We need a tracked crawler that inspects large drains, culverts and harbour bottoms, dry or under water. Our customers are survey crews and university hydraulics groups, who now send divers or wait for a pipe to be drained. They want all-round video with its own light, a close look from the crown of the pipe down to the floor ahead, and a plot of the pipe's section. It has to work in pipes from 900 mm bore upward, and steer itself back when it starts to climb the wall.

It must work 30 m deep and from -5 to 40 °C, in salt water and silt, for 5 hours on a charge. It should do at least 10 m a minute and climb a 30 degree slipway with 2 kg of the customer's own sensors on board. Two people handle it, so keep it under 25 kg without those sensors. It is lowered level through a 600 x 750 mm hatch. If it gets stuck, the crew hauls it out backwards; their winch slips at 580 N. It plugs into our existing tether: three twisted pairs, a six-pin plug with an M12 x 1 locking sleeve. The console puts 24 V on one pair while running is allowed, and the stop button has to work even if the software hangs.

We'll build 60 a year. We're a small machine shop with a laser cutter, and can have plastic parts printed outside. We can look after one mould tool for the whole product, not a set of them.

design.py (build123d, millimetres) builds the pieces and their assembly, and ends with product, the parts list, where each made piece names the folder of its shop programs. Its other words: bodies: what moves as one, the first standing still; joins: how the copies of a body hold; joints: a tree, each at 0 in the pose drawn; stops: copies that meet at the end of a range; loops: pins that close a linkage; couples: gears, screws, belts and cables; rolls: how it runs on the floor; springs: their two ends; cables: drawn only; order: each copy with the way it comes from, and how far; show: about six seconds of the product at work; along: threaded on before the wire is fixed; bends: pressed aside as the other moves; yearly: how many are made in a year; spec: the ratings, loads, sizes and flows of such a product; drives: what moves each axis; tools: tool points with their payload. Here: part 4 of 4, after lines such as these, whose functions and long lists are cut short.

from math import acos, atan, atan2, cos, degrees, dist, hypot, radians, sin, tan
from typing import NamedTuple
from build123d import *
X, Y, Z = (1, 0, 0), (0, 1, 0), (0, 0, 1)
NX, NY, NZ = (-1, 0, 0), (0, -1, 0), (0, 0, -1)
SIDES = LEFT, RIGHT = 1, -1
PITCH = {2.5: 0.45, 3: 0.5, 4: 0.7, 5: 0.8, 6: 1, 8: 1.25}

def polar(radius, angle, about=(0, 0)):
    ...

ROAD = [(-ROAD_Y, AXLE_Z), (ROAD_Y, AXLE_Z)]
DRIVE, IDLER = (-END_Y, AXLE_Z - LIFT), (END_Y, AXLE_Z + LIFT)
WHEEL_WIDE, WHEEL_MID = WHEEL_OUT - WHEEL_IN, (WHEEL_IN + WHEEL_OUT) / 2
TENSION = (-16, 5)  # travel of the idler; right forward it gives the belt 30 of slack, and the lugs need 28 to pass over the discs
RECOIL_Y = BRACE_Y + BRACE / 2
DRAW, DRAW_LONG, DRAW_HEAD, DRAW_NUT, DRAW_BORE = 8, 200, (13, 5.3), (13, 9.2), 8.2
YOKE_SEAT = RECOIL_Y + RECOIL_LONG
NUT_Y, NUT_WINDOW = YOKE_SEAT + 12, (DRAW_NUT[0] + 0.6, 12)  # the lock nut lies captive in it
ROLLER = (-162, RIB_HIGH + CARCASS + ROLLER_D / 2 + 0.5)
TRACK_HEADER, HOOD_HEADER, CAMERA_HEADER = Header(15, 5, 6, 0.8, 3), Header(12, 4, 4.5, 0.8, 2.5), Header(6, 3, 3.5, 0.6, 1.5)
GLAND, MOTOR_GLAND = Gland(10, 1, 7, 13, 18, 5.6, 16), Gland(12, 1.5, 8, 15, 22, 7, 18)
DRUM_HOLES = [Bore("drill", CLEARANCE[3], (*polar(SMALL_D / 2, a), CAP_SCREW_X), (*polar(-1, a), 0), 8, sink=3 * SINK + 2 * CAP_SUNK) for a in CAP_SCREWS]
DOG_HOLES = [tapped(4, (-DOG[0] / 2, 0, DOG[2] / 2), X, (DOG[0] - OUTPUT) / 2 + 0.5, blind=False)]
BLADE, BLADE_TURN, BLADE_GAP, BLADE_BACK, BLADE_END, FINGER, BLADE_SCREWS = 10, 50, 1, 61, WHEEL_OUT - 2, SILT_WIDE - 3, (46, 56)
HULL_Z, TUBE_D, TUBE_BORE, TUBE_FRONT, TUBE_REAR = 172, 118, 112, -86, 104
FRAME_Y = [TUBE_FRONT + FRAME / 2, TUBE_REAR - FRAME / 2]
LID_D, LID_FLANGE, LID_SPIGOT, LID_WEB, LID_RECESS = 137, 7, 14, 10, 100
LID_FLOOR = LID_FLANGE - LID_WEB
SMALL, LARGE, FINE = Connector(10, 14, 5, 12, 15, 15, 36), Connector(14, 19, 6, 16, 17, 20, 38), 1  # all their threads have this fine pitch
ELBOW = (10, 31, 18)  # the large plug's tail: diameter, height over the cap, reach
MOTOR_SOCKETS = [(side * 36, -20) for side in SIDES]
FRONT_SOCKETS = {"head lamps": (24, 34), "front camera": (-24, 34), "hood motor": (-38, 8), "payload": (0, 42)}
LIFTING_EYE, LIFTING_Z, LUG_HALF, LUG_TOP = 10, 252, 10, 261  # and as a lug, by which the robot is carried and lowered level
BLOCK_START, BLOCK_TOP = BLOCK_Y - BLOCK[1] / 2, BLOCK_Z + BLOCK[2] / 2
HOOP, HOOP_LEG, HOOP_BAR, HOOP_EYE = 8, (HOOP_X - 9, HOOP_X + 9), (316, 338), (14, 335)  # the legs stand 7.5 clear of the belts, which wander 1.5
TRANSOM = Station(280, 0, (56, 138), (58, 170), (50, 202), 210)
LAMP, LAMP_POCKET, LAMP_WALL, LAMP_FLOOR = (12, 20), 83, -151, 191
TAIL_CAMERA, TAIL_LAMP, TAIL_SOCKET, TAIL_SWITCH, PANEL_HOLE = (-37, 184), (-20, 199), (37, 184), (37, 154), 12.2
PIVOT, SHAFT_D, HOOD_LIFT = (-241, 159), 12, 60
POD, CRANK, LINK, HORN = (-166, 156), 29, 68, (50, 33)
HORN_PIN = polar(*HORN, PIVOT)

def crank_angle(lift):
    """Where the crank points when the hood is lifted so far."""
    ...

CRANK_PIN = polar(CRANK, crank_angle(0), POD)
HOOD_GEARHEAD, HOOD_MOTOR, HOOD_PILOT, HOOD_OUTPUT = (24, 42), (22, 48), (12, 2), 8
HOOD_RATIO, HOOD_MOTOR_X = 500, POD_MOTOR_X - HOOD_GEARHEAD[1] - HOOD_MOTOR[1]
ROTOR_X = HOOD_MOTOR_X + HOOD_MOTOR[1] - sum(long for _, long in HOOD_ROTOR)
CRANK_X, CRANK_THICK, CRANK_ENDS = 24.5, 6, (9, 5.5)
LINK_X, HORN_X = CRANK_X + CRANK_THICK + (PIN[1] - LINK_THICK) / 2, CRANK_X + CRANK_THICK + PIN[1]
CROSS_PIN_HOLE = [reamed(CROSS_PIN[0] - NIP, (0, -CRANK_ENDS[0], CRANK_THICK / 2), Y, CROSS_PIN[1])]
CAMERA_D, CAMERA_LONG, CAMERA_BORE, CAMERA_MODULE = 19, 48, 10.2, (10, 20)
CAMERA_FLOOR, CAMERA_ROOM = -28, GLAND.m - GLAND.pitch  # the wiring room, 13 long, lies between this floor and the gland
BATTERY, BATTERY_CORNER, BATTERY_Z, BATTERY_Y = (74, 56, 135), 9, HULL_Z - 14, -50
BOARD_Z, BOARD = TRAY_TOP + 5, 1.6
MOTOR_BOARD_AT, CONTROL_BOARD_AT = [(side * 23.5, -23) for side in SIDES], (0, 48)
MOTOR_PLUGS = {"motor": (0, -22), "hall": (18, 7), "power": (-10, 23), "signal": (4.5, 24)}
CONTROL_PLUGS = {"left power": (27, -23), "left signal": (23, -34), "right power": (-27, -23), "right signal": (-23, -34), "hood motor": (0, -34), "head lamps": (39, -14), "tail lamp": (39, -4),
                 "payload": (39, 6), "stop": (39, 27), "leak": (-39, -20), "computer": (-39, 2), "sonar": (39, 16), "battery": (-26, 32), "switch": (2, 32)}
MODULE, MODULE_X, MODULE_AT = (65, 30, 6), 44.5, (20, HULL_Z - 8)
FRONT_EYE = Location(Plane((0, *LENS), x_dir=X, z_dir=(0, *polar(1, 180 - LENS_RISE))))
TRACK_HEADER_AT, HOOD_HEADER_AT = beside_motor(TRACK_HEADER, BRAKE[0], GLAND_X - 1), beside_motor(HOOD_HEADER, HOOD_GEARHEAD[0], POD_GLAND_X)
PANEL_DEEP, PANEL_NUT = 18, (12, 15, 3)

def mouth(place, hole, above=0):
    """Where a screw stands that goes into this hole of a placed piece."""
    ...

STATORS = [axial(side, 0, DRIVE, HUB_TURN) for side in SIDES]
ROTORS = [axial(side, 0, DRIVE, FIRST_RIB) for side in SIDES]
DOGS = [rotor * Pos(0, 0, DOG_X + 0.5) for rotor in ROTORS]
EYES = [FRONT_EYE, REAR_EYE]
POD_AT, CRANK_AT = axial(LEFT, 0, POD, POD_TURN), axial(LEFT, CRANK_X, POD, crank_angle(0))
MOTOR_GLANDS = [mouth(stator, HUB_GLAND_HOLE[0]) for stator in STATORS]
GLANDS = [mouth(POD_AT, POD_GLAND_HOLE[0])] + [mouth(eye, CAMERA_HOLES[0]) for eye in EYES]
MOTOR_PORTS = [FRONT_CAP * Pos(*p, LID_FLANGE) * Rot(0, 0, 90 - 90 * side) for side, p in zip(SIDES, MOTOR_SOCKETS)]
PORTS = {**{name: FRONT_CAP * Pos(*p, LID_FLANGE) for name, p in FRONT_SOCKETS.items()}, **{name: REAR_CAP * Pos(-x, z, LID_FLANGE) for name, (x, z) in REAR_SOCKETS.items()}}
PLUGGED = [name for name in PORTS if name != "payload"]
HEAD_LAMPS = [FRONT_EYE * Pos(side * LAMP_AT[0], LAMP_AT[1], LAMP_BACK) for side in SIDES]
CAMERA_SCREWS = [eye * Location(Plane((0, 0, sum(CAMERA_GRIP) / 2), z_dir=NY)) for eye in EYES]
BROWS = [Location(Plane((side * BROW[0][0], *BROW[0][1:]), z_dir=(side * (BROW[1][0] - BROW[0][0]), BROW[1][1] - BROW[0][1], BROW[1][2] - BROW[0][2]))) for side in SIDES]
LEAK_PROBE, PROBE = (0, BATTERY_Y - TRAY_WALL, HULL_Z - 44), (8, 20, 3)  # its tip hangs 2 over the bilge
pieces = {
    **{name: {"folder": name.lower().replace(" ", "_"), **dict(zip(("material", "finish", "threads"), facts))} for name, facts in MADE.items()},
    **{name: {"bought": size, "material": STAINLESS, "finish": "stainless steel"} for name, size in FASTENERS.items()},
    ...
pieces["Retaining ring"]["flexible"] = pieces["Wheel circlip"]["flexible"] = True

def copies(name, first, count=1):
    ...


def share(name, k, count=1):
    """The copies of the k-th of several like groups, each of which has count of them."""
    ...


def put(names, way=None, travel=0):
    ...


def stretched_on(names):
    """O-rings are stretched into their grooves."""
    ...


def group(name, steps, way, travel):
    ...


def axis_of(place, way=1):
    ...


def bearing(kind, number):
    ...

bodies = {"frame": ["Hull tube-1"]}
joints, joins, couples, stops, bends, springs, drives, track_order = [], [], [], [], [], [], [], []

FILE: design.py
for k, (side, hand) in enumerate(zip(SIDES, ("left", "right"))):
    out, inward, one = (side, 0, 0), (-side, 0, 0), lambda name, k=k: f"{name}-{k + 1}"
    track, slide, screw, belt, plate = f"{hand} track", f"{hand} tensioner", f"{hand} draw screw", f"{hand.title()} belt-1", f"{hand.title()} inner plate-1"
    bogie, spikes, washers = f"{hand} bogie roller", share("Guard spike", k, 6), share("Spike washer", k, 2)
    bodies[track] = [*map(one, ("Sprocket drum", "Sprocket cap", "Drive dog", "Dog set screw", "Track gear motor output", "Drum shaft seal", "Seal backing", "Sprocket O-ring")),
                     *share("Drum bearing outer ring", k, 2), *share("Sprocket screw", k, 4)]
    bodies[slide] = [*map(one, ("Idler axle", "Idler yoke", "Yoke screw", "Draw screw nut", "Idler spike")), washers[0], f"Wheel circlip-{3 * k + 3}", *share("Wheel bearing inner ring", 3 * k + 2, 2)]
    bodies[screw], bodies[bogie] = [one("Draw screw")], [one("Bogie roller")]
    drawn_in, backed_out = [v * 360 / PITCH[DRAW] for v in TENSION]
    joints += [{"name": track, "type": "hinge", "on": "frame", "moves": track, "at": [side * WHEEL_MID, *DRIVE], "axis": X},
               {"name": bogie, "type": "hinge", "on": "frame", "moves": bogie, "at": [side * WHEEL_MID, *ROLLER], "axis": X},
               {"name": slide, "type": "slide", "on": "frame", "moves": slide, "at": [side * WHEEL_MID, *IDLER], "axis": Y, "range": TENSION, "after": {screw: backed_out}},
               {"name": screw, "type": "screw", "on": slide, "moves": screw, "at": [side * WHEEL_MID, NUT_Y, IDLER[1]], "axis": NY, "pitch": PITCH[DRAW], "range": [drawn_in, backed_out],
                "after": {slide: TENSION[0]}}]
    stops += [{"joint": slide, "at": TENSION[0], "between": [one("Idler axle"), plate]}, {"joint": slide, "at": TENSION[1], "between": [one("Draw screw"), one("Draw screw guide")]}]
    springs += [{"copy": one("Recoil spring"), "from": ["frame", [side * WHEEL_MID, RECOIL_Y, IDLER[1]]], "to": [slide, [side * WHEEL_MID, YOKE_SEAT, IDLER[1]]]}]
    bends += [[name, disc] for name in (belt, one("Cord ply")) for disc in share("Idler disc", k, 2)]  # drawn back, the idler takes up a long or worn belt
    drives += [{"joint": track, "by": [one("Track gear motor"), one("Track gear motor output")], "rated": 3.36, "peak": 6.4, "speed": 337.5, "brake": True}]
    joins += [[one("Drum shaft seal"), one("Sprocket drum"), "press"], *[[outer, one("Sprocket drum"), "press"] for outer in share("Drum bearing outer ring", k, 2)],
              *[[pin, frame, "press"] for pin, frame in zip(share("Dowel", k, 2), copies("Cross frame", 1, 2))], [belt, one("Cord ply"), "overmould"],
              [one("Draw screw guide"), one("Track brace"), "press"], [one("Hub plug"), one("Track gear motor"), "press"],
              [one("Seal sleeve"), one("Drive spindle"), "glue"]]  # anaerobic retainer, which also seals under the sleeve
    wheel_steps = []
    for j, (wheel, at) in enumerate(zip((f"{hand} front road wheel", f"{hand} rear road wheel", f"{hand} idler"), ROAD + [IDLER])):
        number = 3 * k + j
        hub, discs = f"Wheel hub-{number + 1}", share("Idler disc", k, 2) if at == IDLER else share("Road wheel disc", 2 * k + j, 2)
        seals = [f"{end} wheel seal-{number + 1}" for end in ("Inboard", "Outboard")]
        bodies[wheel] = [hub, *discs, *share("Wheel bearing outer ring", number, 2), *seals]
        joints += [{"name": wheel, "type": "hinge", "on": slide if at == IDLER else "frame", "moves": wheel, "at": [side * WHEEL_MID, *at], "axis": X}]
        couples += [{"follows": wheel, "drive": track, "between": [discs[1], one("Sprocket drum")], "belt": belt}]
        joins += [[name, hub, "press"] for name in bodies[wheel][1:]]
        wheel_parts = [put([hub]), put(discs[:1], inward, 20), put(discs[1:], out, 20), put(bearing("Wheel", 2 * number + 1), inward, 28), put(bearing("Wheel", 2 * number + 2), out, 28),
                       put(seals[:1], inward, 11)]
        wheel_steps.append([*group(wheel, wheel_parts, out, 88), put([f"Wheel circlip-{number + 1}"], out, 33), put(seals[1:], out, 24)])  # each seal slides on over a thimble
    idler_steps = [put([one("Idler axle")]), *wheel_steps[2], put([one("Idler yoke")], NY, 45), put([one("Yoke screw")], Y, 27), put([one("Draw screw nut")], Z, 16)]
    drum_steps = [put([one("Sprocket drum")]), put(bearing("Drum", 2 * k + 1), inward, 32), put([one("Seal backing")], inward, 21), put([one("Drum shaft seal")], inward, 20),
                  put(bearing("Drum", 2 * k + 2), out, 26)]
    drive_steps = [
        put([one("Drive spindle")]), put([one("Seal sleeve")], out, 63), put([one("Track gear motor"), one("Track gear motor output")], inward, 103), put(share("Motor screw", k, 4), out, 14),
        put([one("Drive dog")], out, 10), put([one("Dog set screw")], axis_of(mouth(DOGS[k], DOG_HOLES[0])), 13),
        *group(f"{hand} drum", drum_steps, out, 85), put([one("Retaining ring")], out, 20),
        *group(f"{hand} sprocket cap", [put([one("Sprocket cap")]), stretched_on([one("Sprocket O-ring")])], out, 20),
        *[put([name], axis_of(mouth(ROTORS[k], hole)), 14) for name, hole in zip(share("Sprocket screw", k, 4), DRUM_HOLES)]]
    frame_steps = [
        put([plate]), put([one("Track beam")], out, 5), put(share("Beam screw", k, 2), inward, 17), put([one("Hoop block")], inward, 5), put(share("Block screw", k, 2), out, 17),
        put(share("Road axle", k, 2), out, 13), put([one("Tie rod")], out, 5), put(share("Axle screw", k, 3), inward, 17),
        *group(f"{hand} brace", [put([one("Track brace")]), put([one("Draw screw guide")], NY, 18), put([one("Scraper stud")], out, 27), put([f"Scraper-{2 * k + 1}"], inward, 11), put([f"Scraper-{2 * k + 2}"], out, 11),
                                 put([spikes[3]], inward, 15), put([spikes[2]], out, 15)], out, 5), put(share("Brace screw", k, 2), inward, 31),
        put([one("Guard pin"), one("Roller axle")], out, 5), put(share("Guard pin screw", k, 2), inward, 26), put([one("Bogie roller")], out, 82), put(washers[1:], out, 3), put(spikes[4:], out, 15),
        *group(f"{hand} hub drive", drive_steps, out, 36), put([one("Drum scraper")], (0, *polar(1, BLADE_TURN)), 12), put(share("Drum scraper screw", k, 2), inward, 22),
        put([one("Hub plug")], axis_of(STATORS[k] * TRACK_HEADER_AT), 8),
        put([one("Hub O-ring")], inward, 25), *group(f"{hand} hub cap", [put([one("Hub cap")]), put([one("Motor gland")], axis_of(MOTOR_GLANDS[k]), 10)], inward, 25),
        put(share("Hub screw", k, 6), inward, 42)]
    track_order += [put(share("Dowel", k, 2), out, 11), *group(f"{hand} track frame", frame_steps, out, 40), put(share("Foot screw", k, 4), out, 17), *wheel_steps[1],
                    *group(slide, idler_steps, Y, 125), put([one("Recoil spring")], Z, 50), put([one("Draw screw")], NY, DRAW_LONG + 2), *wheel_steps[0],
                    {"group": f"{hand} belt", "steps": [put([one("Cord ply")]), {"put": [belt], "in_place": "poured"}]},  # pressed and cured round the ply in its mould
                    {"put": [f"@{hand} belt"], "in_place": "wound"},  # it is endless, and is walked on from the side with the idler drawn forward
                    put(share("Thrust washer", k, 2), out, 9), put([one("Outer plate")], out, 14), put([one("Axle cover")], out, 5),
                    put(share("Axle spike", k, 2), out, 16), put(washers[:1], out, 8), put([one("Idler spike")], out, 7), put(spikes[:2], out, 15)]


def camera_steps(k):
    """Builds the k-th camera pod and sets it into its boss."""
    front, below, one = axis_of(EYES[k]), axis_of(CAMERA_SCREWS[k]), lambda name: [f"{name}-{k + 1}"]
    module = [put(one("Camera")), put(one("Camera plug"), axis_of(EYES[k], -1), 5)]
    pod = [put(one("Camera housing")), put([f"Cable gland-{2 + k}"], axis_of(EYES[k], -1), 9), *group(f"camera module {k + 1}", module, front, 36),
           put(one("Dome O-ring"), front, 13), put(one("Camera dome"), front, 13), put(one("Lens bezel"), front, 15)]
    return [put(one("Camera insert"), below, 6), *group(f"camera {k + 1}", pod, front, 74), put(one("Camera set screw"), below, 7)]


def mated(name, x):
    """A front plug is brought up between the cheeks from below, and pushed home."""
    return {"put": [name], "path": [[0, -11, 0], [-x, 0, 0], [0, 0, -140]]}


front_cap = [put(["Front cap-1"]), stretched_on(copies("Hull O-ring", 1, 2)), put(copies("Motor socket", 1, 2) + copies("Hull socket", 1, 4), NY, 12), put(["Blanking cap-1"], NY, 11)]
electronics = [
    put(["Electronics tray-1"]), put(copies("Motor board", 1, 2) + ["Control board-1"], Z, 5), put(copies("Board screw", 1, 12), Z, 10), put(["Tether modem-1"], X, 5), put(copies("Board screw", 13, 4), X, 10),
    put(["Computer-1"], NX, 5), put(copies("Board screw", 17, 4), NX, 10), put(["Leak probe-1"], NZ, 20)]
rear_cap = [put(["Rear cap-1"]), stretched_on(copies("Hull O-ring", 3, 2)), put(copies("Hull socket", 5, 4) + ["Vent plug-1", "Sonar-1"], Y, 12), put(["Battery pad-1"], NY, 14)]
pod_lid = [put(["Pod lid-1"]), stretched_on(["Pod O-ring-1"]), put(["Pod bush-1"], NX, 46), put(["Hood gear motor-1", "Hood gear motor rotor-1", "Hood gear motor output-1"], NX, 58),
           put(["Pod shaft seal-1"], X, 14), put(copies("Sealing screw", 1, 2), X, 26), put(["Pod plug-1"], axis_of(POD_AT * HOOD_HEADER_AT), 6)]
pod = [put(["Pod housing-1"]), put(["Cable gland-1"], axis_of(GLANDS[0]), 9), *group("pod lid", pod_lid, X, 73), put(copies("Pod lid screw", 1, 4), X, 13), put(["Hood crank-1"], X, 8),
       put(["Cross pin-1"], axis_of(mouth(CRANK_AT, CROSS_PIN_HOLE[0])), 19)]
nose_frame = [put(["Right cheek-1"]), *group("hood pod", pod, X, 36), put(copies("Pod screw", 1, 3), NX, 17), put(["Nose bar-1"], X, 5), put(copies("Nose bar screw", 3, 2), NX, 17),
              put(["Left cheek-1"], X, 5), put(copies("Nose bar screw", 1, 2), X, 17), put(["Grommet-1"], X, 12), put(["Grommet-2"], NX, 12)]
UNDER_HOOD = axis_of(FRONT_EYE, -1)
hood = [put(["Hood-1"]), put(["Hood bush-1"], X, 12), put(["Hood bush-2"], NX, 12), *[put([f"Brow rail-{k + 1}"], axis_of(place), 72) for k, place in enumerate(BROWS)],
        put(copies("Lamp bar insert", 1, 2), UNDER_HOOD, 6), *camera_steps(0), put(["Hood link-1"], NZ, 30), put(["Fork pin-1"], X, 20),
        *group("lamp bar", [put(["Lamp bar-1"]), put(copies("Lamp", 1, 2), UNDER_HOOD, 19)], UNDER_HOOD, 50), put(copies("Lamp bar screw", 1, 2), UNDER_HOOD, 13)]
tail = [put(["Tail shell-1"]), put(["Tether socket-1", "Power switch-1"], NY, 23), put(copies("Panel nut", 1, 2), Y, 19), put(["Lamp-3"], NY, 14), *camera_steps(1)]
order = [
    put(["Hull tube-1"]), put(["Cross frame-1"], NY, 12), put(["Cross frame-2"], Y, 12), *group("front cap", front_cap, NY, 16), put(copies("End cap screw", 1, 6), NY, 17),
    *group("electronics", electronics, Y, 190), put(copies("Tray screw", 1, 3), Y, 195), put(["Battery-1"], Y, 156), *group("rear cap", rear_cap, Y, 27), put(copies("End cap screw", 7, 6), Y, 17),
    *group("nose frame", nose_frame, NY, 30), *[{"put": share("Cheek screw", k, 2), "path": [[0, 22, 0], [side * 90, 0, 0]]} for k, side in enumerate(SIDES)],
    put(["Deck shell-1"], Z, 135), put(copies("Shell screw", 1, 4), Z, 16),
    put(["Nose shell-1"], NY, 160), put(copies("Shell screw", 13, 2), Z, 20), *group("hood", hood, Z, 130), put(copies("Shaft collar", 1, 2), NY, 32), put(["Cross shaft-1"], X, 136),
    put(["Disc cap-1"], X, 5), put(["Disc cap-2"], NX, 5), put(["Disc cap screw-1"], X, 17), put(["Disc cap screw-2"], NX, 17),
    put(["Link pin-1"], X, 100), *[mated(f"Hull plug-{k + 1}", FRONT_SOCKETS[name][0]) for k, name in enumerate(PLUGGED[:3])],
    put(copies("Hull plug", 4, 4), Y, 11), *group("tail", tail, Y, 206), put(copies("Shell screw", 9, 4), Y, 175), *track_order,
    *[mated(f"Motor plug-{k + 1}", x) for k, (x, _) in enumerate(MOTOR_SOCKETS)], put(["Belly pan-1"], NZ, 20), put(copies("Shell screw", 5, 4), NZ, 16),
    put(["Stern hoop-1"], Y, 125), put(copies("Hoop screw", 1, 4), Z, 22)]

bodies["hood"] = ["Hood-1", *copies("Hood bush", 1, 2), *copies("Brow rail", 1, 2), "Camera housing-1", "Camera-1", "Camera plug-1", "Dome O-ring-1", "Camera dome-1", "Lens bezel-1",
                  "Camera insert-1", "Camera set screw-1", "Cable gland-2", "Fork pin-1", "Lamp bar-1", *copies("Lamp", 1, 2), *copies("Lamp bar insert", 1, 2), *copies("Lamp bar screw", 1, 2)]
bodies["hood crank"] = ["Hood crank-1", "Cross pin-1", "Hood gear motor output-1", "Link pin-1"]
bodies["hood link"] = ["Hood link-1"]
bodies["hood rotor"] = ["Hood gear motor rotor-1"]
CRANK_SWING = round(crank_angle(HOOD_LIFT) - crank_angle(0), 1)
joints += [{"name": "hood", "type": "hinge", "on": "frame", "moves": "hood", "at": [0, *PIVOT], "axis": X, "range": [0, HOOD_LIFT]},
           {"name": "hood crank", "type": "hinge", "on": "frame", "moves": "hood crank", "at": [CRANK_X, *POD], "axis": NX, "range": [0, -CRANK_SWING]},
           {"name": "hood link", "type": "hinge", "on": "hood crank", "moves": "hood link", "at": [LINK_X, *CRANK_PIN], "axis": X},
           {"name": "hood rotor", "type": "hinge", "on": "frame", "moves": "hood rotor", "at": [ROTOR_X + HOOD_MOTOR[1] / 2, *POD], "axis": NX}]
couples += [{"follows": "hood rotor", "drive": "hood crank", "ratio": HOOD_RATIO, "between": ["Hood gear motor rotor-1", "Hood gear motor output-1"], "unit": True}]
# The four-bar gives the hood 1.26 to 3.6 times the crank's torque. The motor stalls at the peak.
# The brake grips the rotor, and so holds 2 N m at the crank; a knock slips it.
drives += [{"joint": "hood crank", "by": ["Hood gear motor-1", "Hood gear motor rotor-1"], "rated": 1.6, "peak": 3.2, "speed": 40, "brake": True}]
joins += [["Battery pad-1", "Rear cap-1", "glue"], ["Leak probe-1", "Electronics tray-1", "glue"], ["Lamp-3", "Tail shell-1", "glue"],
          ["Pod shaft seal-1", "Pod lid-1", "press"], ["Pod bush-1", "Pod lid-1", "press"], ["Cross pin-1", "Hood crank-1", "press"], ["Fork pin-1", "Hood-1", "press"],
          ["Pod plug-1", "Hood gear motor-1", "press"],
          ["Camera insert-1", "Hood-1", "press"], ["Camera insert-2", "Tail shell-1", "press"]]  # the knurled inserts are set hot
for n in (1, 2):
    joins += [[f"Hood bush-{n}", "Hood-1", "press"], [f"Brow rail-{n}", "Hood-1", "glue"], [f"Lamp-{n}", "Lamp bar-1", "glue"], [f"Lamp bar insert-{n}", "Hood-1", "press"],
              [f"Camera-{n}", f"Camera housing-{n}", "glue"], [f"Camera plug-{n}", f"Camera-{n}", "press"]]

# Supply rails
#   21.6 V (25.2 V charged), 10 A fuse: battery, through the power switch, to the control board. It feeds the 5 V converter and,
#   each behind a resettable fuse of its own, the lamps, the sonar and the payload's socket.
#   Drive rail, 21.6 V, 6 A peak: from the contactor and its soft start on the control board to both motor boards and the hood bridge.
#   The contactor's 5 V coil draws through two switches in series. One is a contact of the stop relay, whose coil the console feeds with 24 V, 9 mA
#   over a pair of the tether's wires that meets nothing else in the robot: the stop button cuts that feed and shorts the pair, and a break or a leak
#   only starves the coil. The other is held on by the controller, which lets go when the relay's second contact reports a stop, after half a second
#   of silence on the tether, a leak, too much tilt or its watchdog's reset, and waits to be armed again. The brakes then close by their springs, and video stays on.
#   5 V, 2 A: converter on the control board, for computer, modem and cameras; 3.3 V from it for the controller, the tilt sensor and the hood's encoder.
#   Each motor board makes its own 5 V for Hall sensors and encoder.
# Loads
#   Track motors, 1.5 A rated and 2.9 A peak, with brakes, Hall sensors and encoders: a motor board each, by the motor cables (3 x 0.34 and 9 x 0.14 mm2).
#   Hood motor, 0.3 A stalled, with brake and encoder: bridge on the control board, by the hood cable.
#   The brakes' 18 V coils lift on a flat battery; their switches are pulsed to hold them at that voltage or less.
#   Lamps: switch on the control board. Leak probe: input of the control board. Cameras and sonar: computer.
#   Tether, three pairs: modem, stop button, and the battery's charging lead.
# Battery, switch and drive rail are pairs of 1 mm2 wires; every other line is a cable that holds all the leads of its load.
# Every unit outside the hull ends in a plug, so that the hull is wired, shut and leak-tested first, and stays shut when a unit is changed.
# Inside the hull the leads from both caps are 200 longer and tied back, so that the rear cap and the tray draw out with their plugs in reach
BOARD_TOP, MODULE_MID, COIL_Y = BOARD_Z + BOARD, MODULE_X + MODULE[2] - 2, (200, 178)
MODULE_FRONT, MODULE_REAR = MODULE_AT[0] - MODULE[0] / 2 + 10, MODULE_AT[0] + MODULE[0] / 2 - 10


def cable(d, *points, finish="black rubber"):
    """Points are (place, heading), with a body's name before them unless they lie on the frame."""
    return {"d": d, "finish": finish, "through": [[*(["frame"] if len(p) == 2 else []), *p] for p in points]}


def back(points):
    return [(*p[:-1], tuple(-v for v in p[-1])) for p in reversed(points)]


def on_axis(place, z, way=1):
    return tuple(Plane(place).from_local_coords((0, 0, z))), axis_of(place, way)


def out_of(gland, depth, *body, size=GLAND):
    """From so deep under a gland to its tip."""
    return [(*body, *on_axis(gland, z)) for z in (-depth, size.high)]


def cores(d, housing, gland, header, size, thread):
    """A cable's bare cores, laid flat and so thick: from the inner end of its gland half round the motor to their plug."""
    local = Plane(housing).to_local_coords
    start, end = on_axis(gland, -thread, -1), on_axis(housing * header, size.top, -1)
    (mouth_r, _, z), lane = local(Vector(start[0])), 1.5 - header.position.X
    way = [housing * Location(Plane((*polar(lane, angle), z), z_dir=(*polar(1, angle + 90), 0))) for angle in (degrees(acos(lane / mouth_r)), 100)]
    return cable(d, start, *[on_axis(place, 0) for place in way], end, finish="red plastic")


def plug(board, at):
    """Down into a connector."""
    return ((board[0] + at[0], board[1] + at[1], BOARD_TOP), NZ)


def over(point, rise, back_by=0, heading=Y):
    return ((point[0][0], point[0][1] - back_by, point[0][2] + rise), heading)


def arch(a, b):
    """From one connector up, over and down into another."""
    (x, y, z), (u, v, _) = a[0], b[0]
    return [*back([a]), over(a, 4, 0, Z), (((x + u) / 2, (y + v) / 2, z + 4 + hypot(u - x, v - y) / 2), (u - x, v - y, 0)), over(b, 4, 0, NZ), b]


def pair(points):
    """A red and a black wire side by side."""
    return [cable(2, *[((x + way * 1.2, y, z), heading) for (x, y, z), heading in points], finish=f"{colour} plastic") for way, colour in zip(SIDES, ("red", "black"))]


def coil(start, end, radius):
    """From a fitting in the tail once round the sonar to its plug: slack that lets the tail draw off."""
    first, last = [degrees(atan2(z - HULL_Z, x)) for x, _, z in (start[-1][0], end[0][0])]
    last += (first - last + 180) // 360 * 360 + 360
    turn = []
    for k in range(1, 6):
        angle, y = first + (last - first) * k / 6, COIL_Y[0] + (COIL_Y[1] - COIL_Y[0]) * (k - 1) / 4
        (x, z), (u, w) = polar(radius, angle, (0, HULL_Z)), polar(1, angle + 90)
        turn.append(((x, y, z), (u, -0.3 if k in (1, 5) else -0.08, w)))
    return [*start, *turn, *end]


outside = {name: [on_axis(place, z, -1) for z in (SMALL.end, SMALL.nose_end)] for name, place in PORTS.items()}  # into a plug, as far as its contacts
inside = {name: on_axis(place, -LID_WEB, -1) for name, place in PORTS.items()}
control = {name: plug(CONTROL_BOARD_AT, at) for name, at in CONTROL_PLUGS.items()}
CAMERA_LEAD = CAMERA_LONG + CAMERA_FLOOR - CAMERA_HEADER.top
LAMP_LOOP = [((19, -138, 165), (0, 0.2, -1)), ((19, -123, 136), (-0.3, 1, -0.1)), ((14, -115, 155), (0.1, -0.6, 0.8)), ((17, -141, 195), (0.4, 0.1, 0.9))]  # slack for the hood's lift; both leads end in one plug
cables = []
for k, (side, hand) in enumerate(zip(SIDES, ("left", "right"))):
    driver, leads = {name: plug(MOTOR_BOARD_AT[k], at) for name, at in MOTOR_PLUGS.items()}, on_axis(MOTOR_PORTS[k], -LID_WEB, -1)
    elbow = tuple(Plane(MOTOR_PORTS[k]).from_local_coords((ELBOW[2], 0, ELBOW[1])))
    cables += [
        cable(6.5, *out_of(MOTOR_GLANDS[k], MOTOR_GLAND.thread, size=MOTOR_GLAND), ((side * 130, -167, 104), (-side * 0.15, 0.75, 0.65)), ((side * 118, -150, 125), (-side * 0.7, 0.5, 0.5)),
              ((side * 85, -128, 146), (-side, 0.25, 0.5)), (elbow, (-side, 0, 0)), on_axis(MOTOR_PORTS[k], LARGE.nose_end, -1)),
        cores(1.5, STATORS[k], MOTOR_GLANDS[k], TRACK_HEADER_AT, TRACK_HEADER, MOTOR_GLAND.thread),
        cable(3, leads, ((side * 37, -68, 180), (0, 0.2, 0.9)), over(driver["motor"], 13, 13, (-side * 0.3, 1, 0)), driver["motor"], finish="red plastic"),
        cable(2, leads, ((side * 41, -63, 184), (0, 0.3, 0.9)), over(driver["hall"], 12, 12), driver["hall"], finish="grey plastic"),
        *pair(arch(driver["power"], control[f"{hand} power"])),
        cable(2, *arch(driver["signal"], control[f"{hand} signal"]), finish="grey plastic"),
        cable(3, ("hood", *on_axis(HEAD_LAMPS[k], 0, -1)), ("hood", (side * 43, -156.5, 188), (-side, 0, 0.1)),
              *[("hood", (0, -154, 202), X)] * (side == RIGHT), ("hood", (22 + 1.5 * side, -147, 181), (-side * 0.5, 0.4, -0.8)),
              *[((x, y + 1.5 * side, z), heading) for (x, y, z), heading in LAMP_LOOP], *outside["head lamps"])]
cables += [
    cable(3, inside["head lamps"], ((20, -40, 214), Y), ((22, 8, 213), (0.6, 1, 0)), control["head lamps"]),
    cable(3, inside["payload"], ((6, -30, 219), Y), over(control["payload"], 16, 16, (0.3, 1, -0.3)), control["payload"], finish="grey plastic"),
    cable(4, *out_of(GLANDS[0], GLAND.thread), ((-23, -124, 115), (0.9, 0.3, 0.3)), ((-14, -122, 131), (-0.2, 0, 1)), ((-24, -134, 152), (-0.5, -0.4, 0.8)),
          ((-31, -140, 166), (-0.4, -0.3, 0.9)), *outside["hood motor"]),
    cores(1, POD_AT, GLANDS[0], HOOD_HEADER_AT, HOOD_HEADER, GLAND.thread),
    cable(4, inside["hood motor"], ((-24, -64, 200), (0.5, 0.5, 0.7)), ((-4, -20, 214), Y), over(control["hood motor"], 19, 14), control["hood motor"]),
    cable(3, *out_of(GLANDS[1], CAMERA_LEAD, "hood"), ((9, -134, 150), (0.8, 0.3, -0.5)), ((0, -135, 125), (-0.9, -0.2, 0.3)), ((-9, -137, 150), Z),
          ((-19, -140, 194), (-0.2, -0.1, 1)), *outside["front camera"]),
    cable(3, inside["front camera"], ((-42, -70, 185), (-0.3, 0.2, -0.9)), ((-MODULE_MID, -52, 157), Y), ((-MODULE_MID, MODULE_FRONT, 158), Y)),
    cable(3, *coil(out_of(GLANDS[2], CAMERA_LEAD), outside["rear camera"], 42)),
    cable(3, inside["rear camera"], ((-MODULE_MID, MODULE_REAR, 168), NY)),
    cable(3, *coil([((TAIL_LAMP[0], y, TAIL_LAMP[1]), NY) for y in (TRANSOM.y - LAMP[1], 225)], outside["tail lamp"], 32)),
    cable(3, inside["tail lamp"], ((-12, 78, 216), (0.8, -0.6, 0.1)), over(control["tail lamp"], 14, -12, (0.6, -0.8, -0.2)), control["tail lamp"]),
    cable(3, ((0, TUBE_REAR + LID_FLOOR, HULL_Z), NY), ((-11, 90, 173), NX), ((-34, 92, 177), NX), ((-45, 80, 177), NY), ((-MODULE_MID, MODULE_REAR, 172), NY), finish="grey plastic"),
    cable(2, ((3, TUBE_REAR + LID_FLOOR, HULL_Z), NY), ((8, 92, 182), (0.4, 0, 0.9)), over(control["sonar"], 10, -12, (0.5, -1, 0)), control["sonar"], finish="red plastic"),
    cable(5, *coil([((TAIL_SOCKET[0], y, TAIL_SOCKET[1]), NY) for y in (TRANSOM.y - PANEL_DEEP, 230)], outside["tether"], 42), finish="yellow plastic"),
    cable(3, inside["tether"], ((MODULE_MID, MODULE_REAR, 170), NY), finish="yellow plastic"),
    cable(2, inside["tether"], ((31, BATTERY_Y + BATTERY[2], 176), NY), finish="red plastic"),
    cable(2, inside["tether"], ((41, 92, 190), Z), over(control["stop"], 10, -10, (-0.3, -1, 0)), control["stop"], finish="yellow plastic"),
    cable(5, *coil([((TAIL_SWITCH[0], y, TAIL_SWITCH[1]), NY) for y in (TRANSOM.y - PANEL_DEEP, 230)], outside["switch"], 32)),
    *pair([inside["switch"], ((22, 90, 211), (-0.6, -0.6, 0.5)), ((9, 84, 223), (-1, -0.4, 0)), over(control["switch"], 22, 0, NZ), control["switch"]]),
    *pair([((CONTROL_PLUGS["battery"][0], BATTERY_Y + BATTERY[2], 180), Y), over(control["battery"], -1, -18, Z), over(control["battery"], 9, -9, NY), control["battery"]]),
    cable(1.6, ((-MODULE_MID, MODULE_AT[0], 175), Z), ((-49, 30, 189), (0, 0.8, 0.6)), ((-43, 44, 201), (0.6, 0.8, 0)), control["computer"], finish="grey plastic"),
    cable(2, ((-MODULE_MID, MODULE_FRONT, 171), NY), ((-46, -46, 176), NY), ((-30, -60, 182), X), ((30, -60, 182), X), ((46, -46, 176), Y), ((MODULE_MID, MODULE_FRONT, 171), Y), finish="blue plastic"),
    cable(1.5, ((-2, LEAK_PROBE[1] - PROBE[2] / 2, LEAK_PROBE[2] + PROBE[1] / 2), Z), ((-12, -56, 175), Z), ((-14, -56, 200), Z), ((-18, -44, 211), Y), over(control["leak"], 10, 12), control["leak"], finish="blue plastic")]

product = {
    "name": "Amphibious tracked pipe inspection robot",
    "yearly": 60,
    "pieces": pieces,
    "bodies": bodies,
    "joins": joins,
    "joints": joints,
    "stops": stops,
    "bends": bends,
    "springs": springs,
    "loops": [{"between": ["hood link", "hood"], "at": [LINK_X, *HORN_PIN], "axis": X}],
    "couples": couples,
    "drives": drives,
    "rolls": {"along": NY, "wheels": [["left track", "Sprocket drum-1"], ["right track", "Sprocket drum-2"]]},
    "tools": [{"on": "Cross frame-1", "at": [0, FRAME_Y[0], LUG_TOP], "payload_kg": 2}],
    "cables": cables,
    "order": order,
    "show": [{"move": {"roll": 250}, "seconds": 1.4, "steady": True}, {"light": True, "seconds": 0.3}, {"move": {"hood crank": -CRANK_SWING}, "seconds": 2.6, "steady": True},
             {"move": {"roll": 650, "hood crank": 0}, "seconds": 2.6, "steady": True}],
    "spec": {"grams": 20000, "volts": 21.6, "watts": 55, "run_hours": 5, "ip": 68, "depth_m": 30, "celsius": [-5, 40], "use": "outdoor, wet",
             "loads": [{"on": "Stern hoop-1", "newtons": 580, "way": Y, "at": [0, HOOP_EYE[1] + HOOP_EYE[0] / 2, BLOCK_TOP + HOOP / 2]}, {"on": "Cross shaft-1", "newtons": 230, "way": Z},
                       *[{"on": f"Cross frame-{k + 1}", "newtons": 230, "way": Z, "at": [0, y, LIFTING_Z + LIFTING_EYE / 2]} for k, y in enumerate(FRAME_Y)]]},
}
